**Kick-off: throwable scout robot**

The regional police and civil protection services are tendering for a small, throwable, wheeled scout robot. A team throws it through a window or over a wall, and it looks and listens before anyone goes in. We plan for 500 a year.

What the tender asks:

- One person carries it in a pack: at most 3.5 kg without payload, and 320 x 260 x 140 mm with the antennas off.
- It survives a fall of 1.5 m onto concrete, whichever way it lands, and gets back on its wheels unaided.
- It drives at 1.4 m/s or more, turns on the spot, climbs a 35 degree slope on dry, rough ground and gets up a 120 mm kerb.
- It runs for 2 hours on a charge, outdoors and in the wet, sealed to IP67, in air from -20 to 50 °C.
- The operator sees ahead by day, in the dark and by heat, sees behind, and can hear and speak.
- It carries 0.25 kg of the services' own sensors. These fit two M4 threads 40 mm apart and plug into a MIL-DTL-26482 receptacle, shell size 10.
- It joins their 2.4 GHz mesh radio network, with their whip antennas on SMA connectors. It charges from their 24 V adapters through a 5.5 x 2.1 mm plug.
- The services' workshops do the repairs. A damaged wheel must come off with ordinary hand tools, without opening the sealed body.

We are a mid-sized builder of electromechanical field equipment, with our own machining, sheet metal work, assembly and test. Regular suppliers cover castings, forgings, extrusions, plastic and rubber mouldings, springs, gears, heat treatment, plating and painting, circuit boards, cable sets and standard drive parts.

Please bring a layout with its numbers, and say plainly where a target is missed or needs a test.

# The design

**The fall sets the wheels**

I expect about 3.15 kg, so a 1.5 m fall brings 3.15 x 9.81 x 1.5 = 46 J. Something must give way over a distance, and it can't be the body. I let the wheels do it and make them stand above everything but the sprung antennas and raised flippers: 125 mm in diameter, under the 140 mm limit. The belly is 38 mm above the floor, and the fins are 17.5 mm below the wheel tops.

A two-wheeler with a tail would be lighter. But even a 140 mm wheel has its axle at 70 mm, so it can't roll up a 120 mm kerb. I take four wheels on a 155 mm wheelbase, 280 mm over all, plus levers for the kerb.

Each wheel is polyurethane of 74 Shore D, moulded over an aluminium hub. Two crossing sets of eight curved spokes, 2.6 mm thick, carry a 3.6 mm rim. I estimate that they buckle at 1300 to 1600 N and that four wheels stop the fall in 12 mm. The mean is then 46 J / (4 x 12 mm) = 960 N a wheel. I design the axles for 1600 N.

The wheel's middle lies 5 mm outside the middle of its outer bearing, and the bearings' middles are 18 mm apart. The outer one therefore takes 1600 x 23/18 = 2040 N. That makes it a 6902, good for 2250 N at rest; the inner one, with 440 N, is a 6802. Both sit in an aluminium carrier, which screws to the hull as a finished cartridge.

**Three motors in a narrow body**

The hull is 119 mm wide inside. Wheel motors with planetary heads are 64 mm long, so two won't lie end to end. I put one above the other, just ahead of the rear axle. A motor for each wheel would need a second stack in the nose, where the lever drive has to go. So each side gets one motor, and a toothed belt inside the hull drives its front wheel. The belt is 9 mm wide with a 3 mm pitch, on 26-tooth pulleys, and a sprung idler tensions it before two set screws lock it.

A 25 W motor with a 21:1 head gives 0.57 N m at 350 rpm. Gears of 25 and 35 teeth make that 250 rpm at the wheel, or 1.6 m/s, and about 0.75 N m a side after losses. Two sides push with 2 x 0.75 / 0.0625 = 24 N. With payload, the 35 degree slope needs 3.4 x 9.81 x sin 35° = 19 N. Turning on the spot at a friction of 0.7 takes at most 0.7 x 33.4 x 77.5 / 170 = 11 N a side, against 12 N rated and 24 N peak.

A wheel that lands spinning could break teeth, so each rear gear runs between two bronze discs under a disc spring. At 870 N, a friction of 0.12 and a mean radius of 9.7 mm, it slips at 2 x 0.12 x 870 x 0.0097 = 2.0 N m, above the 1.5 N m peak.

**Levers for the kerb**

Two flippers, 142 mm from pivot to end, are meant to lift the robot and turn it over. A pivot of their own would need two more sealed bearings in the side walls. I run one 8 mm shaft through the hollow front axles instead. Separate angles would need two 61 mm motors, 122 mm end to end, so both flippers share one angle.

If the whole loaded weight hangs on the flipper ends, that is 33.4 N x 0.142 m = 4.7 N m. The 10 W motor with a 225:1 head gives 2.1 N m, and 25:45 gears raise it to about 3.5 N m rated, with 5 N m at peak. This clutch slips at about 6.8 N m. A magnet on the driven side of the clutch gives the true angle after a slip.

The front caps are the widest points, at 115 mm from the middle. In a fall on the side, one of them may meet half the energy. A polyurethane ring behind each flipper is meant to take about 18 J, while the shaft slides through its seals and clutch. The rear caps have no such ring. The robot is thrown with its flippers folded back, where they stand 6 mm beyond the rear caps. In other positions a rear cap may strike first, and needs a ring too.

**The body: light, tight and cool**

Hull and lid have about 220 cm³ of wall at 2.5 mm. In aluminium that is 0.3 kg more than in glass-filled nylon, which would use up nearly all that is left of the 3.5 kg. At 500 a year a mould is reasonable, and it gives ribs, posts and screw bosses in one shot. The price is draft everywhere, a slide for each of the four walls, and axle bores that are moulded small and then bored true. Brass inserts take the screws.

Face seals are 1.5 mm cord in grooves 1.15 mm deep, a squeeze of 23 per cent. Each axle has a lip seal on a hardened steel sleeve.

Most parts that need accuracy or carry heat are milled or turned aluminium: motor plates, gearbox, carriers, axles and bezels. At these numbers they don't repay casting tools. Gears are hobbed from 42CrMo4, and the pinions are hardened. Clutch plates, discs and the battery deck are cut by laser.

Nylon holds heat in. A finned aluminium sink therefore reaches through the lid to the radio and, over soft pads, to both motor plates.

The pack, four 21700 cells with 72 Wh, lies low in the middle between pads. The deck above it carries the motor and power boards, and its raised edges cover the belts. Hoods cover the wheel gears and the gearbox encloses the flippers' pair, which keeps the leads off the meshes. No cable crosses a turning joint.

Motors, bearings, seals, belts, cameras, radio, pack and connectors are bought.

**Building and mending it**

Inserts, small boards and tensioners go in first, then the motor plates and the flipper gearbox, both built on the bench. The belts are laid in slack, three axle cartridges go through the walls, then the flipper shaft, then the fourth cartridge. Bezels, pack, deck and boards follow, then the lid. Its leads have 80 mm to spare, so it can tip up on the nose. Wheels, flippers and antennas go on last.

A rear wheel comes off with one slotted cap. A front wheel needs the cap, the flipper, the ring behind it and a circlip off. The flipper seal can be changed with only the flipper off.

**Against the memo**

- Mass 3.5 kg: met. I aim at 2.92 kg; my sum of the pieces is nearer 3.15 kg.
- Packed size: met, 280 x 230 x 125 mm with the flippers folded back, against 320 x 260 x 140 mm.
- 1.5 m fall: to be tested, also at -20 °C, where the wheels are stiffer. A landing on two wheels may overload the outer bearings and mark their races; larger bearings must cure that. On its back, the payload socket's soft dust cap will touch the ground, for it lies only 10 mm below the wheel tops and the wheels give 12 mm, so the socket must sit lower. The floor under the pack is also highly stressed, at an estimated 75 to 95 MPa, and must be thickened: moist, this nylon breaks near 110 MPa, and lower when warm.
- Righting itself: to be tested. On its side the flippers swing nearly level with the ground; how they tip it must be worked out.
- 1.4 m/s: met, 1.6 m/s. Turning on the spot: met by the drive, with little over at rated torque.
- 35 degree slope: the drive has the force. The grip, at least 0.7 from a hard tread, is to be tested.
- 120 mm kerb: the flipper torque is there, but only at its peak: 5 N m, 6% above the 4.7 N m load. The climb, backward on the flippers, is to be tested.
- 2 hours: missed in the cold, and to be tested warm. 72 Wh / 36 W gives just 2 hours from a new, warm pack, with nothing in reserve for -20 °C. Before release it needs a larger pack and a roomier hull with a stronger floor, and the added weight must stay within the 3.5 kg and the flippers' peak torque. The model doesn't have these changes yet: it still shows the 72 Wh pack and the present hull and floor.
- 50 °C air: to be tested. I estimate that the shell sheds 1.1 W/K, so 17 to 20 W of heat brings the pack to 65 to 68 °C. The radio drops to half power from 65 °C and the drives are cut back from 72 °C, so long driving on a hot day costs radio range first. If the services need full range then, the heat sink must grow; sun on the shell has yet to be added.
- IP67: to be tested, above all at the heat sink, which only two screws hold down. Its bow over the seal must be calculated first.
- Sight and sound: met, with thermal and colour cameras ahead, a colour camera behind, lights at both ends, microphone and speaker.
- Payload, radio and charging connections: met, with two M4 threads 40 mm apart, shell size 10, SMA and 5.5 x 2.1 mm. Joining the services' mesh is open until they name its radio type. The pack charges only between 0 and 45 °C.
- Wheel change: met, with a screwdriver and circlip pliers.

design.py (build123d, millimetres) builds the pieces and their assembly, and ends with product, the parts list, where each made piece names the folder of its shop programs. Its other words: bodies: what moves as one, the first standing still; joins: how the copies of a body hold; joints: a tree, each at 0 in the pose drawn; holds_by: the pair that keeps a setting, or hand, or load; stops: copies that meet at the end of a range; couples: gears, screws, belts and cables; rolls: how it runs on the floor; springs: their two ends; cables: drawn only; order: each copy with the way it comes from, and how far; show: about six seconds of the product at work; along: threaded on before the wire is fixed; bends: pressed aside as the other moves; yearly: how many are made in a year; spec: the ratings, loads, sizes and flows of such a product; drives: what moves each axis; tools: tool points with their payload; tolerances: datums, sizes and fits that matter, by piece. Part 1 of 4:

FILE: design.py
"""+x is its left side, the nose points to -y."""
import math
from functools import cache

from build123d import *


# ---- Axes
WHEEL_D, WHEELBASE = 125, 155
AXLE_Z, AXLE_Y = WHEEL_D / 2, WHEELBASE / 2
SIDES = (1, -1)  # left, right
CORNERS = [(s, y) for y in (AXLE_Y, -AXLE_Y) for s in SIDES]  # left rear, right rear, left front, right front
FLIPPER_ANGLE = 52
M3_HOLE, M3_SINK, M25_HOLE, M25_SINK = 3.4, 6.72, 2.9, 5.6  # clearance holes, and countersinks for ISO 10642

# ---- Hull
WALL, DRAFT = 2.5, 0.6
HULL_X, FRONT, REAR, RIM_Z, HULL_R = 62, -102, 96.5, 86, 4
BOTTOM_Z, KEEL = 38, 7  # the underside, high enough to pass over a kerb of 140, and its bevels at nose and tail
FLOOR_Z = BOTTOM_Z + WALL
COVE_R, KEEL_COVE_R, RIB_ROOT_R, POST_ROOT_R = HULL_R - WALL, 3, 1, 0.6  # inside corners: floor to side walls, along the bevels, and at the roots of ribs and posts
LIP_SIDE, LIP_END, FLANGE_T = 1.5, 2.5, 3
EAR_X, EAR_OUT, EAR_R, EAR_H, EAR_RUN, MID_EAR_X = 58, 5.4, 5.5, 11, 1.5, 66.5
EARS = [(s * x, y) for x, y in ((EAR_X, FRONT - EAR_OUT), (MID_EAR_X, 0), (EAR_X, REAR + EAR_OUT)) for s in SIDES]
BUMPER_X, BUMPER_Z, BUMPER_D, BUMPER_L, BUMPER_HOLE = 53.3, 61, 13.5, 14, 5.5
PAD_X, PAD_D, PAD_BOSS_D, SPIGOT_D, CARRIER_BOLT = 66, 36, 7.5, 30, 13.8  # seats of the bearing carriers
RIB_T, RIB_X, RIB_Z, RIB_BEVEL = 2.2, 65.5, (42, 84.5), 3  # three ribs tie each of these seats to floor and flange
PANEL_X, PANEL_Y, PANEL_EDGE = HULL_X + LIP_SIDE, 40, 1.5  # behind each wheel the wall is thicker, from the floor to the flange and out to the corner
INSERT_D, INSERT_L, SMALL_INSERT_D, POST_D, SMALL_POST_D = 4, 4, 3.5, 8, 6.5
FOOT_Z, PEG_HOLE, PEG_D, PEG_H, PEG_POST_D = 45, 3, 2.9, 3, 5  # the drives stand on posts, and pegs place them
CORD, GROOVE_W, GROOVE_H, GROOVE_OFF = 1.5, 2, 1.15, 2  # all face seals

# ---- Lid
LID_X, LID_Z, LID_R, LID_EDGE_R, LID_DRAFT = 60, 98, 13, 8, 2
CEILING_Z = LID_Z - WALL
SKIRT_Y, SKIRT_H, SKIRT_PLAY = [(-95, -64), (-40, 89)], 3, 0.25  # skirts centre the lid, prop the walls over the axles and keep the leads off the seal
MOUNT_X, MOUNT_Y, MOUNT_W, MOUNT_L, MOUNT_H = 20, -70, 53, 12, 1.6  # payload pad
MOUNT_INSERT_D, MOUNT_INSERT_L, MOUNT_HEAD_D, MOUNT_HEAD_T = 5.6, 7, 8.5, 0.6
SOCKET_AT, SOCKET_FLANGE, SOCKET_BOLT, SOCKET_REAR_D = (17.3, -43.5), 23.8, 18.3, 14.3  # MIL-DTL-26482, shell size 10
SOCKET_GASKET_T, SOCKET_FLANGE_T, SOCKET_D, SOCKET_H, BAYONET_D, BAYONET_Z = 0.8, 1.6, 15, 12.5, 16.6, 9
DUST_CAP_D, DUST_CAP_Z, DUST_CAP_RIM = 19.8, (-10, 3.3), 24.8
GASKET, GASKET_T, GASKET_HOLE, SOCKET_HOLE = (25.3, 25.3, 1), 1, 2.7, SOCKET_REAR_D + 0.4
DOME_AT, DOME_D, DOME_H = (-23.5, -50), 21, 9
MIC_AT, GUARD_D, GUARD_H, GUARD_HOLE = (47.5, -89.5), 16, 7, 5.5
MIC_D, MIC_H = 9.7, 4.5
ARROW = [(30, -85.5), (33.5, -85.5), (33.5, -92.5)]
ANTENNA_AT, ANTENNA_LEAN, ANTENNA_SPLAY, WELL = (44, -52, 94.1), 33, 3, 15
SMA_D, SMA_HOLE = 6.35, 6.5  # SMA bulkhead, 1/4-36
HANGERS = [(-36.5, -81.5), (2.5, -81.5), (-38, -23)]  # screws of the application board
CLIPS = [(39, 12, 180), (48.5, 67, 180), (48.5, 77, 180)]  # screws of the cable clips, and the way of each loop
CLIP_REACH, CLIP_BAND, CLIP_BORE = 6, 0.7, 2.1

# ---- Heat sink and radio
FIN_T, FIN_PITCH, FIN_H, FIN_BEVEL, SINK_T = 1, 3, 7.5, 4.5, 2
LONG_FINS, ALL_FINS, LONG_Y, SHORT_Y = 22, 28, (-23, 83), (24, 77)
SINK_SCREW_Y, SINK_BOSS, SINK_FILLET = (12, 52.5), 8, 1.5
PLUG_W, PLUG_L, PLUG_Y, PLUG_R, PLUG_H = 70, 41, 50.5, 4, 1.75  # reaches through the lid to the radio and both motor plates
RADIO_W, RADIO_L, RADIO_Y, RADIO_T, RADIO_CAN_L, RADIO_CAN_T = 54, 92, 32, 5, 50, 3.5
RADIO_PAD, PLATE_PAD, PLATE_PAD_Y, BRIDGE_PAD, SCREW_RING_D = (52, 39, 1), (7, 22, 2), 57, (16, 16, 5.5), 6  # gap pads, squeezed by an eighth to a quarter

# ---- Nose and tail
BEZEL_Z, SEAT_OUT, PORT_W, PORT_H, PORT_R = 66, 3, 60.6, 27, 4
BEZEL_BOLT_X, BEZEL_BOLT_Z, BEZEL_EDGE, BEZEL_FLANGE_T = 35.8, 15.8, 3.6, 1.5
BEZEL_FLANGE = (2 * (BEZEL_BOLT_X + BEZEL_EDGE), 2 * (BEZEL_BOLT_Z + BEZEL_EDGE), BEZEL_EDGE)
BEZEL_W, BEZEL_H, BEZEL_R, BEZEL_T, BEZEL_EDGE_R = 67, 34, 6, 6.5, 2
SLOT_X, SLOT_Y, SLOT_PITCH, SLOT_W, SLOT_L = -22.6, 0.5, 3.2, 1.5, 12
THERMAL_AT, THERMAL_PANE_D, THERMAL_LENS_D, THERMAL_BODY = (-3, 1), 15, 13, 21
EYE_X, CAMERA_Y, LIGHT_Y, EYE_PANE_D, EYE_BORE = 19, 5.5, -6, 9, 7.5
BROW_W, BROW_L, BROW_R, BROW_T, PANE_T, PANE_DEEP, PANE_PLAY, THERMAL_BEVEL = 14, 25, 3, 1.5, 1, 2, 0.2, 1
SPEAKER_W, SPEAKER_L, SPEAKER_T, SPEAKER_DEEP = 11, 15, 3.5, 5
SPEAKER_POCKET = (SPEAKER_W + 0.4, SPEAKER_L + 0.4, 1.7)
CAMERA_POSTS, CAMERA_POST_L, BRACKET_T, THERMAL_BOLT = [(-16.5, 10.3), (27.3, 5.5)], 15, 1.5, 7
LIGHT_TAP, POST_TAP = (1.6, 4.8, 2, 4.1), (2.05, 5.4, 2.5, 4.7)  # drill, its depth, thread, its depth
CHARGE_AT, VENT_AT, LIGHT_BOLT = (-19, 6.5), (-19, -7), 7  # charging socket, vent and light board screws
STRAP_W, STRAP_T, STRAP_SET, STRAP_OUT, PULL_TAB = 3, 1, 0.8, 4, (9, 2, 9)  # of the socket's plug
BUTTON_AT, BUTTON_HOLE, BUTTON_DISH_D, BUTTON_DISH = (20, 0), 12.2, 17, 1
BUTTON_BARREL, BUTTON_THREAD_L, BUTTON_DEPTH, BUTTON_HEAD_D, BUTTON_HEAD_H, BUTTON_D, BUTTON_TRAVEL, BUTTON_TAB_X, BUTTON_TAB_L = 12, 12, 18, 14, 1.5, 9, 1.5, 2.5, 5

# ---- Wheel, of 74 Shore D; its spokes buckle at 1300 to 1600 N. Four take up a fall of 1.5 m in 12, and on its back the payload socket lies 13.7 deep; two take it in 19, and the bumpers lie 24 deep
WHEEL_X, WHEEL_W, TREAD_R, TREAD_T, SEAM_W, SEAM_H = 85, 29, 59, 3.6, 0.8, 0.3
DISH, DISH_R = 1.5, 30  # the outer face is hollow, and leaves the flipper's root its way in a landing on the side
CLEATS, CLEAT_ROOT, CLEAT_TIP, CLEAT_STAGGER = 22, 4.2, 2.8, 0.4
SPOKES, SPOKE_T, SPOKE_FILLET, SPOKE_PATH = 8, 2.6, 0.5, [(20.5, -36), (45, 0), (58, 19)]  # radius and angle of three points of a spoke
NAVE_R, NAVE_IN_R, NAVE_WEB_Z, NAVE_MOUTH_R = 22, 19, 6.5, 11.8
HUB_D, HUB_Z, HUB_FLANGE_D, HUB_FLANGE_T, HUB_KEYS, HUB_KEY_D, HUB_KEY_R = 19, (5, 11.5), 37, 2.5, 8, 4, 14.5
CAP_D, CAP_T, CAP_L, CAP_SLOT, SPACER_D, SPACER_T = 20, 3.5, 11, 1.5, 21, 3
CAP_TAP, CAP_DRILL, CAP_HOLE, SPACER_CHAMFER, HUB_LEAD = 9, 10.5, 4.5, 0.4, 0.3

# ---- Flipper
FLIPPER_X, FLIPPER_T, FLIPPER_L, ROOT_R, TIP_R = 105.5, 7, 130, 27, 12
FLIPPER_WEB, FLIPPER_RIB, CROSSES = 3, 2.2, (36, 80, 113)
DRIVER, DRIVER_R, DRIVER_FACE_Z = 21.5, 1, 3
DRIVER_FLANGE, DRIVER_FLANGE_R, DRIVER_FLANGE_Z, DRIVER_BOSS_D, DRIVER_BACK_Z = 26, 4, (-0.5, 1), 14.6, -3
SHAFT_D, SHAFT_FLATS, SHAFT_END, SHAFT_CHAMFER = 8, 6.5, 108.2, 0.5
RAMP, RAMP_SEAT = 30, 0.5  # the flats run out in ramps, which lead the seals on and seat the drivers
RAMP_X = FLIPPER_X + DRIVER_BACK_Z + RAMP_SEAT
# A landing on the side meets a front cap with half the fall's energy, 22 J. The buffer behind the driver takes 18 J of it in 3.3, at 8 kN, and the hull the rest; the flipper shaft slides up to 4.6 through seals and clutch.
# It is thrown with the flippers folded back, whose tips then stand out beyond the rear caps.
BUFFER_D, BUFFER_BORE, BUFFER_L = 20, 15.2, 7

# ---- Axle cartridges, by their distance from the middle
FIT, FLAT_PLAY, RING_PLAY, BOND_PLAY = 0.04, 0.1, 0.01, 0.02  # play of a slip fit, across the flipper's flats, of an outer ring in its H7 seat, and of one that is bonded
AXLE_D, AXLE_FLATS, AXLE_PLAY, COLLAR_D, COLLAR_X = 15, 14, 0.08, 18, 88.8
JOURNAL_D = AXLE_D + 0.005  # near the top of its band, js6
INNER_BEARING_X, BEARING_D, BEARING_W = 59.5, 24, 5  # 6802
OUTER_BEARING_X, OUTER_BEARING_D, OUTER_BEARING_W = 76.5, 28, 7  # 6902, inside the wheel: it takes 1.28 times the wheel's load, and bears 2250 N
WAVE_OD, WAVE_ID, WAVE_T, WAVE_H = 27.6, 23, 0.3, 1.4  # preloads both bearings with 40 N
WEB_X, WEB_BORE, THRUST_D, THRUST_GAP = (65.2, 68), 17.2, (16.8, 19.2), 0.3  # a knock on the cap pushes the thrust sleeve onto the carrier's web, past the balls
LAND_D, LAND_END, SLEEVE_X, SEAL_X, SEAL_W = 20, 87.6, OUTER_BEARING_X + OUTER_BEARING_W, 83.8, 4  # the seal runs on a hardened sleeve, DIN 3760
CARRIER_END, CARRIER_D, CARRIER_BORE, WAVE_SEAT_D, CARRIER_FLANGE_D, CARRIER_SQUARE, CARRIER_FLANGE_T = 88.2, 32, 21.5, 22.5, 48, 36, 3
SPIGOT_RING_X, SPIGOT_ROOT_D = 63, 27.6
HUB_SEAT, HUB_FACE, FLAT_END = WHEEL_X + HUB_Z[0], WHEEL_X + HUB_Z[1], INNER_BEARING_X + 0.2
CLIP_T, CLIP_SLOT, CLIP_GROOVE_D = 1, 1.1, 14.3  # DIN 471, 15 x 1
FRONT_AXLE_ENDS, FRONT_BORE, NECK_BORE, NECK_X = (44.3, 98.7), 9.5, 8.5, 85
BUSH_D, BUSH_L, BUSH_X, BUSH_OVER, BUSH_PLAY = 10, 8, 86.7, 0.03, 0.06  # one in each front axle, s6 in a seat of 10 H7; it keeps 0.04 of play
FLIPPER_SEAL_D, FLIPPER_SEAL_W, FLIPPER_SEAL_X = 12, 3, 95.2  # outside the bush and packed with grease; it runs on the hardened, ground shaft
REAR_AXLE_ENDS, REAR_BORE, REAR_BORE_L, CLUTCH_D, CLUTCH_FLATS, CLUTCH_THREAD_L = (27, 96.2), 6, 52, 12, 10.5, 9
BELT_PITCH, BELT_TEETH, BELT_W, BELT_BACK, BELT_LAND = 3, 130, 9, 0.8, 0.38  # HTD 3M
PULLEY_TEETH, PULLEY_X, PULLEY_W, PULLEY_FLANGE_D, PULLEY_NOSE_D, PULLEY_GROOVE = 26, 46.5, 10, 26, 17.5, (2, 1.25, 0.3)  # width, depth and tip radius
PITCH_R, BELT_X = PULLEY_TEETH * BELT_PITCH / (2 * math.pi), PULLEY_X + PULLEY_W / 2
PLATE_D, PLATE_T, DISC_T, NUT_T = 25, 1.5, 0.8, 6  # all clutches run in the gears' grease, with a friction of 0.12
DISC_SPRING_OD, DISC_SPRING_ID = 25, 12.2
WHEEL_SPRING_T, WHEEL_SPRING_L0, WHEEL_SPRING_SET = 0.9, 1.6, 1.08  # DIN 2093 B; as the nut sets it, it gives 870 N, and the clutch slips at 2 N m
CLUTCH_SEAT = PULLEY_X - 0.1
GEAR_W, PINION_W, GEAR_CHAMFER = 6, 7, 0.3
GEAR_X = CLUTCH_SEAT - PLATE_T - DISC_T - GEAR_W
PLATE_X = GEAR_X - DISC_T - PLATE_T
WHEEL_PHASE = (4, 10, 4, 3)  # by how many pulley teeth each wheel is turned

# ---- Belt tensioners: two springs lift the idler with 29 N, which puts 90 N into the belt, and two set screws then lock the block on its guides. All
# Its travel takes up +0.7 to -0.6 of length. The slack strand keeps 30 N at the drive's peak, and 10 N when the clutch slips.
IDLER_D, IDLER_W, IDLER_Z, IDLER_PIN_D, PIN_L, PIN_TIGHT = 13, 5, 55.19, 4, 14, 0.02  # two bearings 624
BLOCK, BLOCK_WINDOW, BLOCK_Z, BLOCK_STEP, BLOCK_TRAVEL = (PIN_L, 34, 2), (10.6, 16, 1.7), (47.5, 58.4), (9, 1.5), 2
GUIDE_Y, GUIDE_D, GUIDE_BORE, GUIDE_L, GUIDE_HEAD_ROOM = 12.5, 4, 4.1, 9, 5.5
LOCK_Z, LOCK_L, LOCK_TAP = 50, 5, (2.5, 8, 3, 6.5)  # the key comes from the battery's bay
GUIDE_Z = BLOCK_Z[0] - BLOCK_TRAVEL
GUIDES = [(s * BELT_X, t * GUIDE_Y) for s in SIDES for t in SIDES]
SPRING_D, SPRING_WIRE, SPRING_COILS, SPRING_FREE, SPRING_L = 8.6, 0.8, 3, 12, BLOCK_Z[0] - FLOOR_Z

# ---- Gears and motors
MODULE, PINION_TEETH, GEAR_TEETH, FLIPPER_TEETH, BACKLASH = 0.8, 25, 35, 45, 0.1
MOTOR_D, MOTOR_SHAFT_D, MOTOR_FLAT, MOTOR_SHAFT_L, PINION_OFF = 22, 6, 5.5, 11.5, 4.5
PILOT_D, MOTOR_BOLT_R, MOTOR_TAP, MOTOR_WALL, MOTOR_PLAY, LEAD_IN = 10, 8.5, 4.5, 2.5, 0.1, 0.3  # each motor is centred by its pilot and held by three screws in its face
WHEEL_MOTOR_L, WHEEL_HEAD_L, FLIPPER_MOTOR_L, FLIPPER_HEAD_L = 64, 25, 61, 37
LOW_Z, HIGH_Z, WHEEL_MOTOR_X = 55, 78, 32.3
LOW_Y, HIGH_Y = (AXLE_Y - math.sqrt((MODULE * (PINION_TEETH + GEAR_TEETH) / 2) ** 2 - (z - AXLE_Z) ** 2) for z in (LOW_Z, HIGH_Z))
FLIPPER_MOTOR_Y = -AXLE_Y + math.sqrt((MODULE * (PINION_TEETH + FLIPPER_TEETH) / 2) ** 2 - (LOW_Z - AXLE_Z) ** 2)
DECK_Z, ROOT_FILLET = 70.5, 1.6

# ---- Motor plates: each carries one wheel motor and the other's tail, and leads their heat and the deck's up to the heat sink. All
CHEEK_X = (WHEEL_MOTOR_X - 4.5, WHEEL_MOTOR_X + MOTOR_WALL)
CHEEK_FRONT, CHEEK_HEAD_Y, CHEEK_TOE_Y, CHEEK_TOP, CHEEK_BELLY_R = 37.5, (45.8, 72.5), 90.5, LID_Z - PLUG_H - 0.75 * PLATE_PAD[2], 12.6
BAY_R, BAY_RELIEF_R, BAY_RELIEF = 11.5, 13.3, 1.5  # room for the clutch
CHEEK_BOLT_X, CHEEK_BOLT_Y, CHEEK_PEG_Y = 30.6, (40.8, 87), 78
HOOD_X, HOOD_Y, HOOD_Z, HOOD_T, HOOD_R, HOOD_WEB = 44.5, (46, 92.8), (78.2, 89.7), 1.5, 5.5, 1.2  # a hood over each mesh, the left one lower, keeps the grease in and the leads out

# ---- Flipper gearbox, on the right: both pinion and clutch run in a 6802, and a stay holds the motor's tail. All
CASE_X, CASE_FACE_X, CASE_R, CASE_WALL_R, CASE_BOSS_R, CASE_CORNER_R, CASE_ROOT_R = (16, 38.5), 20.5, 21, 13.3, 13, 9, 5.5  # only the motor's boss stands before the inner face
CHAMBER_R, CHAMBER_END, PINION_ROOM, CASE_BEARING_X = 19.5, 32.5, 23, CASE_X[1] - BEARING_W
CASE_FOOT_X, CASE_FOOT_T, CASE_BOLT_X, CASE_BOLT_Y, CASE_PEG_Y, CASE_DECK_AT, CASE_TAP = 47.5, 3.5, 43.5, (-90.5, -65.5), -78, (-35.5, -40.2), (2.5, 7, 3, 6)
STAY_X, STAY_T, STAY_BOLT_Y = 39, 7, -65.5
FLIPPER_GEAR_X, FLIPPER_GEAR_W, FLIPPER_PINION_W, PINION_NECK_D = 21, 8, 9, 17.4
FLIPPER_PLATES, FLIPPER_SPRING_T, FLIPPER_SPRING_SET = 2, 1.5, 1.64  # DIN 2093 A, 2.05 high when free; as the nut sets it, it gives 2900 N, and this clutch slips at 6.8 N m
FLIPPER_PLATE_X = FLIPPER_GEAR_X - DISC_T - FLIPPER_PLATES * PLATE_T
FLIPPER_NUT_X = FLIPPER_PLATE_X - FLIPPER_SPRING_SET - NUT_T
CLUTCH_BORE, CLUTCH_NECK_D, CLUTCH_THREAD_X, CLUTCH_FLANGE_X, CLUTCH_FLANGE_T = SHAFT_D + 0.03, 10.4, (8, 16.5), FLIPPER_GEAR_X + FLIPPER_GEAR_W + DISC_T, 2
CLUTCH_END = 42.7  # a shoulder on one side of the hub's bearing and a circlip on the other hold it both ways
CROSS_PIN_D, CROSS_PIN_X, CROSS_SLOT = 3, 38.1, 3.05  # the shaft's pin slides in a slot in the clutch hub
MAGNET_X, MAGNET_D, MAGNET_BORE, MAGNET_W = -1, 15, 10, 5
FLOOR_POSTS = [(s * CHEEK_BOLT_X, y) for y in CHEEK_BOLT_Y for s in SIDES] + [(-CASE_BOLT_X, y) for y in CASE_BOLT_Y] + [(STAY_X, STAY_BOLT_Y)]
PEGS = [(s * CHEEK_BOLT_X, CHEEK_PEG_Y) for s in SIDES] + [(-CASE_BOLT_X, CASE_PEG_Y)]

# ---- Battery and boards
BATTERY_W, BATTERY_L, BATTERY_H, FOAM_T, FOAM_GAP = 86, 72, 24.5, 1.5, 1
BATTERY_Z = FLOOR_Z + FOAM_GAP
FOAM, END_FOAM, END_FOAM_Z, TOP_FOAM, TOP_FOAM_T, TOP_FOAM_X = (56, 66, 4), (26, 12, 2), 49.5, (12, 54, 2), 6.5, 27
CRADLE_T, CRADLE_END_Z = 1.8, 56
CROSS_RIB_T, CROSS_RIBS = 2.2, [(27.3, 35.3, FOOT_Z - 0.3), (15.5, 43, 47)]  # they hold the pack's ends, and carry the floor in a landing of 210 g
CRADLE_SIDE_X, CRADLE_SIDE_Y, CRADLE_SIDE_L, CRADLE_SIDE_Z, BRACE_PITCH, BRACE_Z = 44.5, 26.5, 16.5, 58.5, 11, 53  # the braces pass under the belt
SIDE_PAD, SIDE_PAD_T, SIDE_PAD_Z = (16, 12, 2), 2, 52  # rubber, at both ends of the outer cells; 1.5 kN squeeze it to 1.3, and the pack stays 1.2 off the tensioner
DECK_T, DECK_X, DECK_Y, DECK_TONGUE, DECK_EAR, DECK_NOTCH = 1.2, 43.2, (-54, 44.2), (-19.5, 42, -61), (35, -69.5), (53.6, 7.7)
COVER_X, COVER_Y, COVER_Z, DECK_CLIP_AT, DECK_CLIP_BORE = 58.3, 88, 76.8, (50.6, -52), 3.2  # the deck's edges rise and cover both belts
DECK_BOLTS = FLOOR_POSTS[:2] + FLOOR_POSTS[-1:]
TRUNK_CLIPS, TRUNK_CLIP_BORE, TRUNK_STANDOFF_L = [(DECK_CLIP_AT[0], y) for y in (52, -10)], 4.8, 10  # carry the tail's leads forward, over the motors' plugs
BOARD_T, STANDOFF_L, STANDOFF_D, HANGER_L = 1.6, 6, 4.2, 6
BOARD_Z = DECK_Z + STANDOFF_L
MOTOR_BOARD, MOTOR_BOARD_Y, MOTOR_BOARD_HOLES = (72, 60), 6, [(s * 17, t * 26) for s in SIDES for t in SIDES]
BRIDGES = {"left": (-12, 15), "right": (12, 15), "flipper": (12, -5)}
POWER_BOARD, POWER_BOARD_Y, POWER_BOARD_HOLES = (72, 34), -43, [(11, 13), (11, -13), (-19, 13), (-14.5, -13)]
APP_BOARD, APP_BOARD_AT, APP_NOTCH, APP_TAB = (49, 67), (-17.5, -52.5), (9.5, 30), (12, 12)  # the tab holds the link's socket 5 clear of the gearbox
APP_BOARD_HOLES = [(APP_BOARD_AT[0] - x, y - APP_BOARD_AT[1]) for x, y in HANGERS]  # it hangs face down
LIGHT_BOARD, LIGHT_BOARD_HOLES = (20, 11), [(s * LIGHT_BOLT, 0) for s in SIDES]
CHARGER_BOARD, CHARGER_AT, CHARGER_HOLES = (54, 24), (0, 80.5, 47), [(-16.3, 8.3), (16.3, 0)]
ENCODER_BOARD, ENCODER_AT, ENCODER_HOLES = (37, 14), (16, -AXLE_Y, 50), [(-5, 0), (14.5, 0)]
SENSOR_X = -MAGNET_X - MAGNET_W / 2 + 4  # 4 beside the ring's middle, where the field turns in the sensor's plane: 74 mT along the shaft, 38 across
DECK_STANDOFFS = [(x, MOTOR_BOARD_Y + y) for x, y in MOTOR_BOARD_HOLES] + [(x, POWER_BOARD_Y + y) for x, y in POWER_BOARD_HOLES]
DECK_CLIPS = [(s * DECK_CLIP_AT[0], DECK_CLIP_AT[1]) for s in SIDES]
# Sockets on the boards: the middle of the mouth, and the way that it faces
MOTOR_SOCKETS = {"supply": (-36, -16.5, 180), "link": (-36, -0.5, 180), "left": (-36, 17, 180), "right": (36, 17, 0), "flipper": (36, -3, 0), "encoder": (36, -20, 0), "thermistor": (-5, 30, 90)}
POWER_SOCKETS = {"battery": (-4, -17, 270), "motors": (-36, 0, 180), "lid": (36, -5, 0), "charge": (36, 10, 0), "button": (22.7, -17, 270)}
APP_SOCKETS = {"supply": (-24.5, 22.5, 180), "radio": (-24.5, 7.5, 180), "dome": (-24.5, -4, 180), "payload": (-24.5, -16.5, 180), "nose light": (-12.5, -33.5, 270), "speaker": (-4.5, -33.5, 270),
               "link": (30.5, -21.5, 90), "tail light": (-8, 33.5, 90)}
ENCODER_SOCKET = (4.5, 7, 90)
CHARGER_SOCKETS = {"inlet": (14, 7.3, 6), "charge": (14, -7.3, 6), "thermistor": (-16.5, -6, 4.2)}  # these stand upright: their middle and their height
SMALL_POSTS = [(x, y, GUIDE_Z) for x, y in GUIDES] + [(at[0] + x, at[1] + y, at[2]) for at, holes in ((ENCODER_AT, ENCODER_HOLES), (CHARGER_AT, CHARGER_HOLES)) for x, y in holes]
PLAIN_POSTS = FLOOR_POSTS[:2] + GUIDES  # without a radius: two stand in the rear rib, and a spring sits close round each of the others

UP, DOWN = (Align.CENTER, Align.CENTER, Align.MIN), (Align.CENTER, Align.CENTER, Align.MAX)
FLIP = Rot(0, 180, 0)


# ---- Places
def across(s, x, y, z=AXLE_Z, turn=0):
    """A place on side s, x from the middle, whose z points outward; turn is measured from +y toward +z."""
    return Plane((s * x, y, z), x_dir=(0, s, 0), z_dir=(s, 0, 0)).location * Rot(0, 0, turn if s > 0 else 180 - turn)


def on_axle(corner, x):
    """A place that turns with the wheel of that corner."""
    s, y = CORNERS[corner]
    lag = (y > 0) * (-WHEELBASE % BELT_PITCH) / BELT_PITCH
    return across(s, x, y, turn=-90 + (WHEEL_PHASE[corner] - lag) * 360 / PULLEY_TEETH)


def on_flipper(s, x):
    return across(s, x, -AXLE_Y, turn=180 - FLIPPER_ANGLE)


def in_mesh(s, x, axle_y, motor_y, motor_z, on_motor):
    """A place on the axle or on its motor, with x along the line of centres."""
    turn = math.degrees(math.atan2(motor_z - AXLE_Z, motor_y - axle_y))
    return across(s, x, motor_y, motor_z, turn) if on_motor else across(s, x, axle_y, turn=turn)


def antenna_plane(s):
    x, y, z = ANTENNA_AT
    return Plane(Pos(s * x, y, z) * Rot(-ANTENNA_LEAN, 0, 0) * Rot(0, s * ANTENNA_SPLAY, 0))


NOSE = Plane((0, FRONT - SEAT_OUT, BEZEL_Z), x_dir=(1, 0, 0), z_dir=(0, -1, 0))
TAIL = Plane((0, REAR + SEAT_OUT, BEZEL_Z), x_dir=(-1, 0, 0), z_dir=(0, 1, 0))
BEZEL_BOLTS = [(s * BEZEL_BOLT_X, t * BEZEL_BOLT_Z) for s in SIDES for t in SIDES]
CARRIER_BOLTS = [(s * CARRIER_BOLT, t * CARRIER_BOLT) for s in SIDES for t in SIDES]
SOCKET_BOLTS = [(SOCKET_AT[0] + s * SOCKET_BOLT / 2, SOCKET_AT[1] + t * SOCKET_BOLT / 2) for s in SIDES for t in SIDES]
THERMAL_BOLTS = [(THERMAL_AT[0] + s * THERMAL_BOLT, THERMAL_AT[1] - s * THERMAL_BOLT) for s in SIDES]
MID_Y, HULL_L = (FRONT + REAR) / 2, REAR - FRONT
LID_SEAL = (2 * (HULL_X - WALL + GROOVE_OFF), HULL_L - 2 * (WALL - GROOVE_OFF), HULL_R + GROOVE_OFF)
BEZEL_SEAL = (PORT_W + 2 * GROOVE_OFF, PORT_H + 2 * GROOVE_OFF, PORT_R + GROOVE_OFF)
SINK_SEAL = (PLUG_W + 6, PLUG_L + 6, PLUG_R + 3)


# ---- Shared sketches and cutters
def polar(r, angle):
    return r * math.cos(math.radians(angle)), r * math.sin(math.radians(angle))


def turned(*profile):
    """A body of revolution about z through (diameter, z) points."""
    with BuildPart(mode=Mode.PRIVATE) as body:
        with BuildSketch(Plane.XZ):
            Polygon(*[(d / 2, z) for d, z in profile], align=None)
        revolve(axis=Axis.Z)
    return body.part


def drilled(d, depth, tap_d=None, tap_depth=0):
    """A blind hole from z = 0 down, with its drill point and, if tapped, its thread."""
    mouth = [(tap_d, 0), (tap_d, -tap_depth), (d, -tap_depth)] if tap_d else [(d, 0)]
    return turned((0, 0), *mouth, (d, -depth), (0, -depth - d / 2 / math.tan(math.radians(70))))


def double_d(d, flats):
    with BuildSketch(mode=Mode.PRIVATE) as shape:
        Circle(d / 2)
        Rectangle(2 * d, flats, mode=Mode.INTERSECT)
    return shape.sketch


def two_flats(flats, z0, z1):
    """What is milled off a shaft between z0 and z1."""
    with BuildPart(mode=Mode.PRIVATE) as waste:
        with Locations((0, flats / 2 + 2, z0), (0, -flats / 2 - 2, z0)):
            Box(20, 4, z1 - z0, align=UP)
    return waste.part


def clip_groove(z):
    return turned((CLIP_GROOVE_D, z), (COLLAR_D, z), (COLLAR_D, z + CLIP_SLOT), (CLIP_GROOVE_D, z + CLIP_SLOT))


def seal_groove(w, l, r):
    with BuildSketch(mode=Mode.PRIVATE) as groove:
        RectangleRounded(w + GROOVE_W, l + GROOVE_W, r + GROOVE_W / 2)
        RectangleRounded(w - GROOVE_W, l - GROOVE_W, r - GROOVE_W / 2, mode=Mode.SUBTRACT)
    return groove.sketch


def gear_outline(teeth):
    """Involute teeth of 20 degrees; one tooth points along x."""
    pitch, pressure = MODULE * teeth / 2, math.radians(20)
    base, tip, root = pitch * math.cos(pressure), pitch + MODULE, pitch - 1.25 * MODULE
    involute = lambda a: math.tan(a) - a
    half = lambda r: math.degrees((math.pi * MODULE / 2 - BACKLASH) / (2 * pitch) + involute(pressure) - involute(math.acos(min(base / r, 1))))
    start = max(base, pitch - MODULE)
    foot, step = half(start) + math.degrees(0.1 * MODULE / root), 360 / teeth
    with BuildLine(mode=Mode.PRIVATE) as tooth:
        for way in SIDES:
            ThreePointArc(*[polar(r, way * half(r)) for r in (start, pitch, tip)])
            Line(polar(start, way * half(start)), polar(root, way * foot))
        ThreePointArc(polar(tip, -half(tip)), (tip, 0), polar(tip, half(tip)))
        Line(polar(root, foot), polar(root, step - foot))
    with BuildSketch(mode=Mode.PRIVATE) as wheel:
        make_face([edge.rotate(Axis.Z, k * step) for k in range(teeth) for edge in tooth.edges()])
    return wheel.sketch


def ear_outline():
    """The six screw ears of hull and lid, with their blends."""
    with BuildSketch(mode=Mode.PRIVATE) as ears:
        with Locations((0, MID_Y)):
            RectangleRounded(2 * (HULL_X + LIP_SIDE), HULL_L + 2 * LIP_END, 1)
        for x, y in EARS:
            with Locations((x, y - math.copysign(EAR_R, y)) if y else (x - math.copysign(EAR_R, x), y)):
                SlotCenterToCenter(2 * EAR_R, 2 * EAR_R, rotation=90 if y else 0)
        fillet([v for v in ears.vertices() if abs(abs(v.X) - EAR_X + EAR_R) < 0.01 and abs(abs(v.Y - MID_Y) - HULL_L / 2 - LIP_END) < 0.01], 2.5)
        fillet([v for v in ears.vertices() if abs(abs(v.X) - HULL_X - LIP_SIDE) < 0.01 and abs(abs(v.Y) - EAR_R) < 0.01], 2.5)
    return ears.sketch


def post(d, hole, top):
    """A cored boss that stands on the hull's floor, and its core."""
    flare, floor = 2 * math.tan(math.radians(DRAFT)), min(FLOOR_Z, top - INSERT_L - 1.1)
    boss = turned((0, top), (d, top), (d + flare * (top - FLOOR_Z), FLOOR_Z), (d + flare * (top - FLOOR_Z), FLOOR_Z - 1), (0, FLOOR_Z - 1))
    core = turned((0, top), (hole, top), (hole, top - INSERT_L), (hole - flare * (top - INSERT_L - floor), floor), (0, floor))
    return boss, core


def motor_bolts(x, y):
    """The face screws of a motor at x, y; none of them points at the axle in the origin."""
    return [(x + a, y + b) for a, b in (polar(MOTOR_BOLT_R, math.degrees(math.atan2(y, x)) + 120 * k) for k in range(3))]


# ---- Hull and lid
def keel_profile(inset):
    bevel = KEEL - inset * math.tan(math.radians(22.5)) * math.sqrt(2)
    y0, y1, z = FRONT + inset, REAR - inset, BOTTOM_Z + inset
    return [(y0, RIM_Z + 10), (y0, z + bevel), (y0 + bevel, z), (y1 - bevel, z), (y1, z + bevel), (y1, RIM_Z + 10)]


@cache
def hull_room():
    with BuildPart(mode=Mode.PRIVATE) as room:
        with BuildSketch(Plane.XY.offset(RIM_Z)):
            with Locations((0, MID_Y)):
                RectangleRounded(2 * (HULL_X - WALL), HULL_L - 2 * WALL, HULL_R)
        extrude(amount=FLOOR_Z - RIM_Z - 1, taper=DRAFT)
        with BuildSketch(Plane.YZ):
            Polygon(*keel_profile(WALL), align=None)
        extrude(amount=HULL_X, both=True, mode=Mode.INTERSECT)
        fillet(room.edges().filter_by_position(Axis.Z, FLOOR_Z - 0.1, FLOOR_Z + 0.1).filter_by(Axis.X), KEEL_COVE_R)
        fillet(room.edges().filter_by_position(Axis.Z, FLOOR_Z - 0.1, FLOOR_Z + 0.1).filter_by(Axis.Y), COVE_R)
    return room.part


def seat_rib():
    with BuildPart(mode=Mode.PRIVATE) as rib:
        with BuildSketch(Plane.XY.offset(HULL_X - HULL_R)):
            Rectangle(RIB_T + 0.15, RIB_Z[1] - RIB_Z[0])
        extrude(amount=RIB_X - HULL_X + HULL_R, taper=DRAFT)
        chamfer(rib.edges().group_by(Axis.Z)[-1].filter_by(Axis.X), RIB_BEVEL)
    return rib.part


def seat_panels():
    """The thicker wall round both seats of the left side."""
    with BuildPart(mode=Mode.PRIVATE) as panels:
        with BuildSketch(Plane.YZ.offset(HULL_X - WALL)):
            Polygon(*keel_profile(PANEL_EDGE), align=None)
            split(bisect_by=Plane.XZ.offset(FLANGE_T / 2 - RIM_Z))
            Rectangle(2 * PANEL_Y, 2 * RIM_Z, mode=Mode.SUBTRACT)
        extrude(amount=PANEL_X - HULL_X + WALL, taper=DRAFT)
    return panels.part


def cross_rib(t, inner, outer, sill):
    """From wall to wall behind (1) or before (-1) the battery; between inner and outer it dips under the drives."""
    half = [(0, CRADLE_END_Z), (inner - RIB_BEVEL, CRADLE_END_Z), (inner, sill), (outer, sill), (outer + RIB_BEVEL, BRACE_Z), (HULL_X, BRACE_Z), (HULL_X, FLOOR_Z), (0, FLOOR_Z)]
    with BuildPart(mode=Mode.PRIVATE) as rib:
        with BuildSketch(Plane.XY.offset(FLOOR_Z)):
            with Locations((0, t * (BATTERY_L / 2 + FOAM_GAP + CROSS_RIB_T / 2))):
                Rectangle(2 * HULL_X - WALL, CROSS_RIB_T)
        extrude(amount=CRADLE_END_Z - FLOOR_Z, taper=DRAFT)
        with BuildSketch(Plane.XZ):
            Polygon(*half, align=None)
            mirror(about=Plane.YZ)
        extrude(amount=BATTERY_L, both=True, mode=Mode.INTERSECT)
    return rib.part


def hull_posts():
    """Boss and core of each post on the floor, by its place."""
    sizes = [(x, y, POST_D, INSERT_D, FOOT_Z) for x, y in FLOOR_POSTS] + [(x, y, SMALL_POST_D, SMALL_INSERT_D, z) for x, y, z in SMALL_POSTS]
    return {(x, y): [Pos(x, y) * body for body in post(*size)] for x, y, *size in sizes}


@cache
def ribbed_room():
    """The hull's inside, less its ribs, posts and pegs, which run into floor and walls with a radius."""
    room, cross_ribs, posts = hull_room(), [cross_rib(t, *steps) for t, steps in zip(SIDES, CROSS_RIBS)], hull_posts()
    peg = turned((0, FOOT_Z + PEG_H), (PEG_D - 2 * LEAD_IN, FOOT_Z + PEG_H), (PEG_D, FOOT_Z + PEG_H - 0.6), (PEG_D, FOOT_Z), (PEG_POST_D, FOOT_Z), (PEG_POST_D + 0.15, FLOOR_Z - 1), (0, FLOOR_Z - 1))
    with BuildPart(mode=Mode.PRIVATE) as cradle:
        with BuildSketch(Plane.XY.offset(FLOOR_Z)):  # walls at the battery's sides
            with GridLocations(2 * CRADLE_SIDE_X + CRADLE_T, 2 * CRADLE_SIDE_Y, 2, 2):
                Rectangle(CRADLE_T, CRADLE_SIDE_L)
        extrude(amount=CRADLE_SIDE_Z - FLOOR_Z, taper=DRAFT)
        with BuildSketch(Plane.XY.offset(FLOOR_Z)):  # two braces from each to the hull's side
            with GridLocations(CRADLE_SIDE_X + HULL_X, 2 * CRADLE_SIDE_Y, 2, 2):
                with GridLocations(0, BRACE_PITCH, 1, 2):
                    Rectangle(HULL_X - CRADLE_SIDE_X - CRADLE_T, CRADLE_T)
        extrude(amount=BRACE_Z - FLOOR_Z, taper=DRAFT)
        fillet([e for e in cradle.edges(Select.NEW) if abs(e.tangent_at().Z) > 0.9], RIB_ROOT_R)
    bosses = [boss for at, (boss, _) in posts.items() if at not in PLAIN_POSTS] + [Pos(*at) * peg for at in PEGS]
    with BuildPart(mode=Mode.PRIVATE) as bay:
        add(room)
        for bodies, radius in (([cradle.part, *cross_ribs], RIB_ROOT_R), (bosses, POST_ROOT_R)):
            add(bodies, mode=Mode.SUBTRACT)
            on_skin = [e for e in bay.edges() if room.shell().distance_to(e @ 0.5) < 0.01]
            fillet([e for e in on_skin if any(body.distance_to(e @ 0.5) < 0.01 for body in bodies)], radius)
        add([posts[at][0] for at in PLAIN_POSTS], mode=Mode.SUBTRACT)
    return bay.part


@cache
def make_hull(bore=SPIGOT_D):
    flange, groove, port_groove, room, rib, panels = ear_outline(), seal_groove(*LID_SEAL), seal_groove(*BEZEL_SEAL), ribbed_room(), seat_rib(), seat_panels()
    with BuildPart() as hull:
        with BuildSketch(Plane.YZ):
            Polygon(*keel_profile(0), align=None)
        extrude(amount=HULL_X, both=True)
        fillet(hull.edges().filter_by(Axis.X).filter_by_position(Axis.Z, BOTTOM_Z - 1, BOTTOM_Z + 1), 5)
        fillet([e for e in hull.edges() if abs(e.center().X) > HULL_X - 0.1 and e.center().Z < RIM_Z], HULL_R)
        split(bisect_by=Plane.XY.offset(RIM_Z), keep=Keep.BOTTOM)
        with BuildSketch(Plane.XY.offset(RIM_Z)):  # sealing flange
            add(flange)
        extrude(amount=-FLANGE_T)
        for x, y in EARS:  # bosses under the ears, which run out into the wall
            way = Vector(0, -math.copysign(1, y)) if y else Vector(-math.copysign(1, x), 0)
            left, right = (EAR_RUN if t * x * y > 0 else EAR_R - 0.5 for t in SIDES)  # narrower where the hull's corner falls away
            with BuildSketch(Plane((x, y, RIM_Z - FLANGE_T), x_dir=way, z_dir=(0, 0, 1))):
                Circle(EAR_R - 1)
                Polygon((-0.5, EAR_R - 1.1), (-0.5, 1.1 - EAR_R), (EAR_OUT + 1.5, -right), (EAR_OUT + 1.5, left), align=None)
            extrude(amount=FLANGE_T - EAR_H)
        for plane in (NOSE, TAIL):  # seats of the bezels
            with BuildSketch(plane):
                RectangleRounded(PORT_W + 9, PORT_H + 9, PORT_R + 4.5)
                with Locations(*BEZEL_BOLTS):
                    Circle(BEZEL_EDGE)
            extrude(amount=-SEAT_OUT)
        with Locations(*[Plane((s * BUMPER_X, FRONT + 2, BUMPER_Z), z_dir=(0, -1, 0)) for s in SIDES]):
            Cone(BUMPER_D / 2, BUMPER_D / 2 - 1.3, BUMPER_L + 2, align=UP)
        fillet(hull.edges().group_by(Axis.Y)[0], 1.2)
        for s, y in CORNERS:  # seats of the bearing carriers
            with Locations(across(s, PAD_X, y)):
                Cone(PAD_D / 2 + 0.2, PAD_D / 2, PAD_X - HULL_X + WALL, align=DOWN)
                with Locations(*CARRIER_BOLTS):
                    Cone(PAD_BOSS_D / 2 + 0.2, PAD_BOSS_D / 2, PAD_X - HULL_X + WALL, align=DOWN)
        add([panels, panels.mirror(Plane.YZ)])
        add([across(s, 0, y + k * CARRIER_BOLT, sum(RIB_Z) / 2) * rib for s, y in CORNERS for k in (-1, 0, 1)])
        add(room, mode=Mode.SUBTRACT)
        add([core for _, core in hull_posts().values()], mode=Mode.SUBTRACT)
        with BuildSketch(NOSE, TAIL):
            add(port_groove)
        extrude(amount=-GROOVE_H, mode=Mode.SUBTRACT)
        with BuildSketch(Plane.XY.offset(RIM_Z)):
            with Locations((0, MID_Y)):
                add(groove)
        extrude(amount=-GROOVE_H, mode=Mode.SUBTRACT)
        add(hull_pins(bore), mode=Mode.SUBTRACT)
        add(hull_ear_holes(), mode=Mode.SUBTRACT)
    return hull.part


def hull_ear_holes():
    core = turned((0, 0), (INSERT_D, 0), (INSERT_D, -INSERT_L), (INSERT_D - 0.2, 2.5 - EAR_H), (0, 2.5 - EAR_H))
    return [Pos(x, y, RIM_Z) * core for x, y in EARS]


def hull_pins(bore):
    """All openings in the hull's four walls."""
    axle = turned((0, 0), (SPIGOT_D + 1.2, 0), (bore, (bore - SPIGOT_D - 1.2) / 2), (bore - 0.3 * (bore < SPIGOT_D), -10), (0, -10))
    blind = lambda deep: turned((0, 0), (INSERT_D, 0), (INSERT_D, -deep), (0, -deep))
    bumper = turned((0, 0), (BUMPER_HOLE + 0.5, 0), (BUMPER_HOLE, 0.5 - BUMPER_L), (0, 0.5 - BUMPER_L))
    with BuildPart(mode=Mode.PRIVATE) as port:
        with BuildSketch():
            RectangleRounded(PORT_W + 0.2, PORT_H + 0.2, PORT_R + 0.1)
        extrude(amount=-SEAT_OUT - WALL - 1, taper=DRAFT)
    pins = [across(s, PAD_X, y) * axle for s, y in CORNERS] + [across(s, PAD_X, y) * Pos(*at) * blind(5.6) for s, y in CORNERS for at in CARRIER_BOLTS]
    pins += [plane.location * port.part for plane in (NOSE, TAIL)] + [plane.location * Pos(*at) * blind(4.3) for plane in (NOSE, TAIL) for at in BEZEL_BOLTS]
    return pins + [Plane((s * BUMPER_X, FRONT - BUMPER_L, BUMPER_Z), z_dir=(0, -1, 0)).location * bumper for s in SIDES]


@cache
def lid_crown(inset):
    """The raised part of the lid, or with inset the room under it."""
    with BuildPart(mode=Mode.PRIVATE) as crown:
        with BuildSketch(Plane.XY.offset(RIM_Z)):
            with Locations((0, MID_Y)):
                RectangleRounded(2 * (LID_X - inset), HULL_L - 2 * inset, LID_R - inset)
        extrude(amount=LID_Z - inset - RIM_Z, taper=LID_DRAFT)
        fillet(crown.edges().group_by(Axis.Z)[-1], LID_EDGE_R - inset)
    return crown.part


def antenna_well(s, grow):
    with BuildPart(mode=Mode.PRIVATE) as well:
        with BuildSketch(antenna_plane(s).offset(-grow)):
            Rectangle(WELL + 2 * grow - 0.5, WELL + 2 * grow)
        extrude(amount=16, taper=-ANTENNA_SPLAY - 2)
    return well.part


def microphone_seat():
    seat = turned((0, -6), (MIC_D + 0.4, -6), (MIC_D + 0.1, GUARD_H - WALL), (GUARD_HOLE, GUARD_H - WALL), (GUARD_HOLE, GUARD_H), (0, GUARD_H))
    return Pos(*MIC_AT, LID_Z) * seat


@cache
def make_lid(antenna_holes=True):
    flange, crown, room = ear_outline(), lid_crown(0), lid_crown(WALL)
    casings, wells = [antenna_well(s, WALL) & lid_crown(WALL / 2) for s in SIDES], [antenna_well(s, 0) for s in SIDES]
    top, pad_z = Plane.XY.offset(LID_Z), LID_Z + MOUNT_H
    guard = turned((0, -5), (GUARD_D + 0.4, -5), (GUARD_D, 0), (GUARD_D - 1.4, GUARD_H - 1), (GUARD_D - 3.4, GUARD_H), (0, GUARD_H))
    with BuildPart() as lid:
        with BuildSketch(Plane.XY.offset(RIM_Z)):
            add(flange)
        extrude(amount=FLANGE_T)
        add(crown)
        with Locations((*MIC_AT, LID_Z)):
            add(guard)
        add(room, mode=Mode.SUBTRACT)
        for y0, y1 in SKIRT_Y:  # skirts
            with BuildSketch(Plane.XZ.offset(-y0)):
                inner, outer = LID_X - WALL, HULL_X - WALL - SKIRT_PLAY
                Polygon((inner, RIM_Z), (inner + 0.1, RIM_Z - SKIRT_H), (outer - 0.5, RIM_Z - SKIRT_H), (outer, RIM_Z), align=None)
                mirror(about=Plane.YZ)
            extrude(amount=y0 - y1)
        with BuildSketch(top):  # payload pad
            with Locations((0, MOUNT_Y)):
                RectangleRounded(MOUNT_W, MOUNT_L, 1)
        extrude(amount=MOUNT_H, taper=LID_DRAFT)
        with Locations(*[(s * MOUNT_X, MOUNT_Y, CEILING_Z) for s in SIDES]):
            Cone(5, 5.15, MOUNT_INSERT_L - 2, align=DOWN)
        with Locations(*[(s * MOUNT_X, MOUNT_Y, pad_z) for s in SIDES]):
            CounterBoreHole(MOUNT_INSERT_D / 2, MOUNT_HEAD_D / 2 + 0.1, MOUNT_HEAD_T, MOUNT_INSERT_L + 0.5)
        add(casings)
        add(wells, mode=Mode.SUBTRACT)
        add(microphone_seat(), mode=Mode.SUBTRACT)
        with BuildSketch(top):
            Polygon(*ARROW[::-1], align=None)
        extrude(amount=-0.5, mode=Mode.SUBTRACT)
        with BuildSketch(top):  # openings for the heat sink, the payload socket and the dome
            with Locations((0, PLUG_Y)):
                RectangleRounded(PLUG_W + 0.6, PLUG_L + 0.6, PLUG_R + 0.3)
            with Locations((0, SINK_SCREW_Y[0])):
                Circle(M3_HOLE / 2)
            with Locations(SOCKET_AT):
                Circle(SOCKET_HOLE / 2)
            with Locations(*SOCKET_BOLTS):
                Circle(M25_HOLE / 2)
            with Locations(DOME_AT):
                Circle(8.3 / 2)
        extrude(amount=-WALL, mode=Mode.SUBTRACT)
        with Locations(*[(x, y, RIM_Z + FLANGE_T) for x, y in EARS]):
            CounterSinkHole(M3_HOLE / 2, M3_SINK / 2, FLANGE_T, 90)
        with Locations(*[(x, y, LID_Z) for x, y, *_ in HANGERS + CLIPS]):
            CounterSinkHole(M25_HOLE / 2, M25_SINK / 2, WALL, 90)
        if antenna_holes:
            with Locations(*[antenna_plane(s) for s in SIDES]):
                Cylinder(SMA_HOLE / 2, WALL + 0.5, align=DOWN, mode=Mode.SUBTRACT)
    return lid.part


def fin_span(count):
    return (count - 1) * FIN_PITCH + FIN_T


def sink_slots():
    """Each gap between two fins as x, first y, last y; the three in the middle stop at the screw bosses."""
    slots = []
    for k in range(1 - ALL_FINS // 2, ALL_FINS // 2):
        y0, y1 = LONG_Y if abs(k) < LONG_FINS / 2 else SHORT_Y
        stops = [y + t * (SINK_BOSS + FIN_PITCH - FIN_T) / 2 for y in SINK_SCREW_Y for t in (-1, 1)] if abs(k) < 2 else []
        ends = [y0 - 2, *stops, y1 + 2]
        slots += [(k * FIN_PITCH, a, b) for a, b in zip(ends[::2], ends[1::2])]
    return slots

def make_heat_sink():
    top, groove = SINK_T + FIN_H, seal_groove(*SINK_SEAL)
    with BuildPart() as sink:
        for count, (y0, y1) in ((LONG_FINS, LONG_Y), (ALL_FINS, SHORT_Y)):
            with BuildSketch(Plane.YZ):
                Polygon((y0, 0), (y1, 0), (y1, top - FIN_BEVEL), (y1 - FIN_BEVEL, top), (y0 + FIN_BEVEL, top), (y0, top - FIN_BEVEL), align=None)
            extrude(amount=fin_span(count) / 2, both=True)
        with BuildSketch(Plane.XY.offset(top)):
            for x, a, b in sink_slots():
                with Locations((x, (a + b) / 2)):
                    SlotCenterToCenter(b - a, FIN_PITCH - FIN_T, rotation=90)
        extrude(amount=-FIN_H, mode=Mode.SUBTRACT)
        fillet([e for e in sink.edges().filter_by(Axis.Z) if abs(abs(e.center().X) - fin_span(LONG_FINS) / 2) < 0.01 and e.center().Y in SHORT_Y], SINK_FILLET)
        with BuildSketch():
            with Locations((0, PLUG_Y)):
                RectangleRounded(PLUG_W, PLUG_L, PLUG_R)
        extrude(amount=-PLUG_H)
        with BuildSketch():
            with Locations((0, PLUG_Y)):
                add(groove)
            with Locations((0, SINK_SCREW_Y[0])):
                Circle((SCREW_RING_D + CORD + GROOVE_W) / 2)
                Circle((SCREW_RING_D + CORD - GROOVE_W) / 2, mode=Mode.SUBTRACT)
        extrude(amount=GROOVE_H, mode=Mode.SUBTRACT)
        with Locations(*[(0, y, top) for y in SINK_SCREW_Y]):
            CounterSinkHole(M3_HOLE / 2, M3_SINK / 2, counter_sink_angle=90)
    return sink.part


def make_gap_pad(w, l, t, holes=()):
    with BuildPart() as pad:
        with BuildSketch():
            RectangleRounded(w, l, 1)
            for at in holes:
                with Locations(at):
                    Circle(2, mode=Mode.SUBTRACT)
        extrude(amount=t)
    return pad.part


def make_socket_gasket():
    with BuildPart() as gasket:
        with BuildSketch():
            RectangleRounded(*GASKET)
            Circle(SOCKET_HOLE / 2, mode=Mode.SUBTRACT)
            with GridLocations(SOCKET_BOLT, SOCKET_BOLT, 2, 2):
                Circle(GASKET_HOLE / 2, mode=Mode.SUBTRACT)
        extrude(amount=GASKET_T)
    return gasket.part


# ---- Nose and tail
def bezel_blank(eye_x):
    """What both bezels share: flange, body, and the pad with the seats of camera and light. z = 0 lies on the hull."""
    light_hole = drilled(*LIGHT_TAP)
    with BuildPart(mode=Mode.PRIVATE) as bezel:
        with BuildSketch():
            RectangleRounded(BEZEL_W, BEZEL_H, BEZEL_R)
        extrude(amount=BEZEL_T)
        fillet(bezel.edges().group_by(Axis.Z)[-1], BEZEL_EDGE_R)
        with BuildSketch():
            RectangleRounded(*BEZEL_FLANGE)
            with Locations(*BEZEL_BOLTS):
                Circle(M3_HOLE / 2, mode=Mode.SUBTRACT)
        extrude(amount=BEZEL_FLANGE_T)
        with BuildSketch(Plane.XY.offset(BEZEL_T)):
            with Locations((eye_x, (CAMERA_Y + LIGHT_Y) / 2)):
                RectangleRounded(BROW_W, BROW_L, BROW_R)
        extrude(amount=BROW_T)
        for y, d in ((CAMERA_Y, 8), (LIGHT_Y, EYE_BORE)):  # the camera's bore is tapped M8 x 0.5
            with Locations((eye_x, y, BEZEL_T + BROW_T)):
                CounterBoreHole(d / 2, (EYE_PANE_D + PANE_PLAY) / 2, PANE_DEEP, BEZEL_T + BROW_T)
        add([Pos(eye_x + x, LIGHT_Y + y) * FLIP * light_hole for x, y in LIGHT_BOARD_HOLES], mode=Mode.SUBTRACT)
    return bezel.part


def make_nose_bezel():
    blank, post_hole = bezel_blank(EYE_X), drilled(*POST_TAP)
    with BuildPart() as bezel:
        add(blank)
        with Locations((*THERMAL_AT, BEZEL_T)):
            CounterBoreHole((THERMAL_LENS_D + PANE_PLAY) / 2, (THERMAL_PANE_D + PANE_PLAY) / 2, PANE_DEEP, BEZEL_T)
            Cone((THERMAL_PANE_D + PANE_PLAY) / 2, (THERMAL_PANE_D + PANE_PLAY) / 2 + THERMAL_BEVEL, THERMAL_BEVEL, align=DOWN, mode=Mode.SUBTRACT)
        with BuildSketch():
            with Locations((SLOT_X, SLOT_Y)):
                with GridLocations(SLOT_PITCH, 0, 3, 1):
                    SlotOverall(SLOT_L, SLOT_W, rotation=90)
        extrude(amount=BEZEL_T, mode=Mode.SUBTRACT)
        with BuildSketch():  # the speaker's pocket
            with Locations((SLOT_X, SLOT_Y)):
                RectangleRounded(*SPEAKER_POCKET)
        extrude(amount=SPEAKER_DEEP, mode=Mode.SUBTRACT)
        add([Pos(*at) * FLIP * post_hole for at in CAMERA_POSTS], mode=Mode.SUBTRACT)
    return bezel.part


def make_tail_bezel():
    blank = bezel_blank(0)
    with BuildPart() as bezel:
        add(blank)
        with Locations((*CHARGE_AT, BEZEL_T), (*VENT_AT, BEZEL_T)):
            Hole(4)  # M8 x 1
        with Locations((*BUTTON_AT, BEZEL_T)):
            CounterBoreHole(BUTTON_HOLE / 2, BUTTON_DISH_D / 2, BUTTON_DISH)
    return bezel.part


def make_camera_bracket():
    with BuildPart() as bracket:
        with BuildSketch():
            for a, b in [(THERMAL_BOLTS[1], end) for end in (*CAMERA_POSTS, THERMAL_BOLTS[0])]:
                SlotCenterPoint(((a[0] + b[0]) / 2, (a[1] + b[1]) / 2), b, 5.8)
            with Locations(*CAMERA_POSTS):
                Circle(2.7 / 2, mode=Mode.SUBTRACT)
            with Locations(*THERMAL_BOLTS):
                Circle(2.4 / 2, mode=Mode.SUBTRACT)
        extrude(amount=BRACKET_T)
    return bracket.part


# ---- Wheels and flippers
@cache
def make_wheel_hub():
    (z0, z1), bore = HUB_Z, double_d(AXLE_D, AXLE_FLATS)
    blank = turned((0, z0), (HUB_D, z0), (HUB_D, z1 - HUB_FLANGE_T), (HUB_FLANGE_D, z1 - HUB_FLANGE_T), (HUB_FLANGE_D, z1), (0, z1))
    with BuildPart() as hub:
        add(blank)
        extrude(bore, amount=z1 + 1, both=True, mode=Mode.SUBTRACT)
        with Locations((0, 0, z0)):
            Cone(AXLE_D / 2 + HUB_LEAD, AXLE_D / 2 + HUB_LEAD - 1.5, 1.5, align=UP, mode=Mode.SUBTRACT)
        with Locations((0, 0, z1)):
            with PolarLocations(HUB_KEY_R, HUB_KEYS):
                Hole(HUB_KEY_D / 2)
    return hub.part


@cache
def wheel_half(way):
    """Tread, cleats and spokes from the mould's parting in the middle out to one face."""
    half, lean = WHEEL_W / 2, WHEEL_W / 2 * math.tan(math.radians(DRAFT))
    crown = turned((0, 0), (WHEEL_D, 0), (WHEEL_D - 2 * lean, half - 2), (2 * TREAD_R + 1, half), (0, half))
    with BuildPart(mode=Mode.PRIVATE) as cleat:
        with BuildSketch():
            Polygon((TREAD_R - 1, -CLEAT_ROOT / 2), (AXLE_Z + 0.5, -CLEAT_TIP / 2), (AXLE_Z + 0.5, CLEAT_TIP / 2), (TREAD_R - 1, CLEAT_ROOT / 2), align=None)
        extrude(amount=half, taper=DRAFT)
        add(crown, mode=Mode.INTERSECT)
    with BuildSketch(mode=Mode.PRIVATE) as spoke:
        with BuildLine(mode=Mode.PRIVATE):
            path = ThreePointArc(*[polar(*p) for p in SPOKE_PATH])
        trace(path, line_width=SPOKE_T)
        mirror(about=Plane.XZ)
    with BuildSketch(mode=Mode.PRIVATE) as windows:
        Circle(TREAD_R - TREAD_T)
        Circle(NAVE_R, mode=Mode.SUBTRACT)
        with PolarLocations(0, SPOKES):
            add(spoke.sketch, mode=Mode.SUBTRACT)
        fillet(windows.vertices(), SPOKE_FILLET)
    with BuildPart(mode=Mode.PRIVATE) as wheel:
        with BuildSketch():
            Circle(TREAD_R)
            Circle(NAVE_R - 1, mode=Mode.SUBTRACT)
            add(windows.sketch, mode=Mode.SUBTRACT)
        extrude(amount=half)
        draft(wheel.faces().filter_by(GeomType.CYLINDER), Plane.XY, DRAFT)
        with PolarLocations(0, CLEATS, way * CLEAT_STAGGER):
            add(cleat.part)
    return wheel.part if way > 0 else wheel.part.mirror(Plane.XY)


def wheel_nave():
    half = WHEEL_W / 2
    return turned((2 * NAVE_R - 1, half), (2 * NAVE_MOUTH_R, half), (2 * NAVE_MOUTH_R, HUB_Z[1]), (HUB_D - 2, HUB_Z[1]), (HUB_D - 2, NAVE_WEB_Z),
                  (2 * NAVE_IN_R - 0.6, NAVE_WEB_Z), (2 * NAVE_IN_R, -half), (2 * NAVE_R - 1, -half))


@cache
def make_wheel():
    halves, nave, hub = [wheel_half(way) for way in SIDES], wheel_nave(), make_wheel_hub()
    seam = turned((2 * TREAD_R - 1, -SEAM_W / 2), (2 * (TREAD_R + SEAM_H), -SEAM_W / 4), (2 * (TREAD_R + SEAM_H), SEAM_W / 4), (2 * TREAD_R - 1, SEAM_W / 2))
    dish = turned((0, WHEEL_W / 2 - DISH), (2 * DISH_R, WHEEL_W / 2 - DISH), (2 * (TREAD_R - TREAD_T - 1), WHEEL_W / 2), (2 * (TREAD_R - TREAD_T - 1), WHEEL_W), (0, WHEEL_W))
    with BuildPart() as wheel:
        add(halves)
        add([nave, seam])
        add([hub, dish], mode=Mode.SUBTRACT)
    return wheel.part


@cache
def make_flipper_driver():
    (z0, z1), bore = DRIVER_FLANGE_Z, double_d(SHAFT_D, SHAFT_FLATS)
    with BuildPart() as driver:
        with BuildSketch(Plane.XY.offset(z1)):
            RectangleRounded(DRIVER, DRIVER, DRIVER_R, rotation=45)
        extrude(amount=DRIVER_FACE_Z - z1)
        with BuildSketch(Plane.XY.offset(z0)):  # keys it into the flipper
            RectangleRounded(DRIVER_FLANGE, DRIVER_FLANGE, DRIVER_FLANGE_R, rotation=45)
        extrude(amount=z1 - z0)
        with Locations((0, 0, z0)):  # guides the buffer
            Cylinder(DRIVER_BOSS_D / 2, z0 - DRIVER_BACK_Z, align=DOWN)
        extrude(bore, amount=FLIPPER_T, both=True, mode=Mode.SUBTRACT)
        extrude(Pos(0, 0, DRIVER_BACK_Z) * offset(bore, RAMP_SEAT * math.tan(math.radians(RAMP)), Kind.INTERSECTION, mode=Mode.PRIVATE), amount=RAMP_SEAT, taper=RAMP, mode=Mode.SUBTRACT)
    return driver.part


def make_flipper_buffer():
    lean = 2 * BUFFER_L * math.tan(math.radians(DRAFT))
    return turned((BUFFER_BORE + lean, 0), (BUFFER_D + lean, 0), (BUFFER_D, BUFFER_L), (BUFFER_BORE, BUFFER_L))
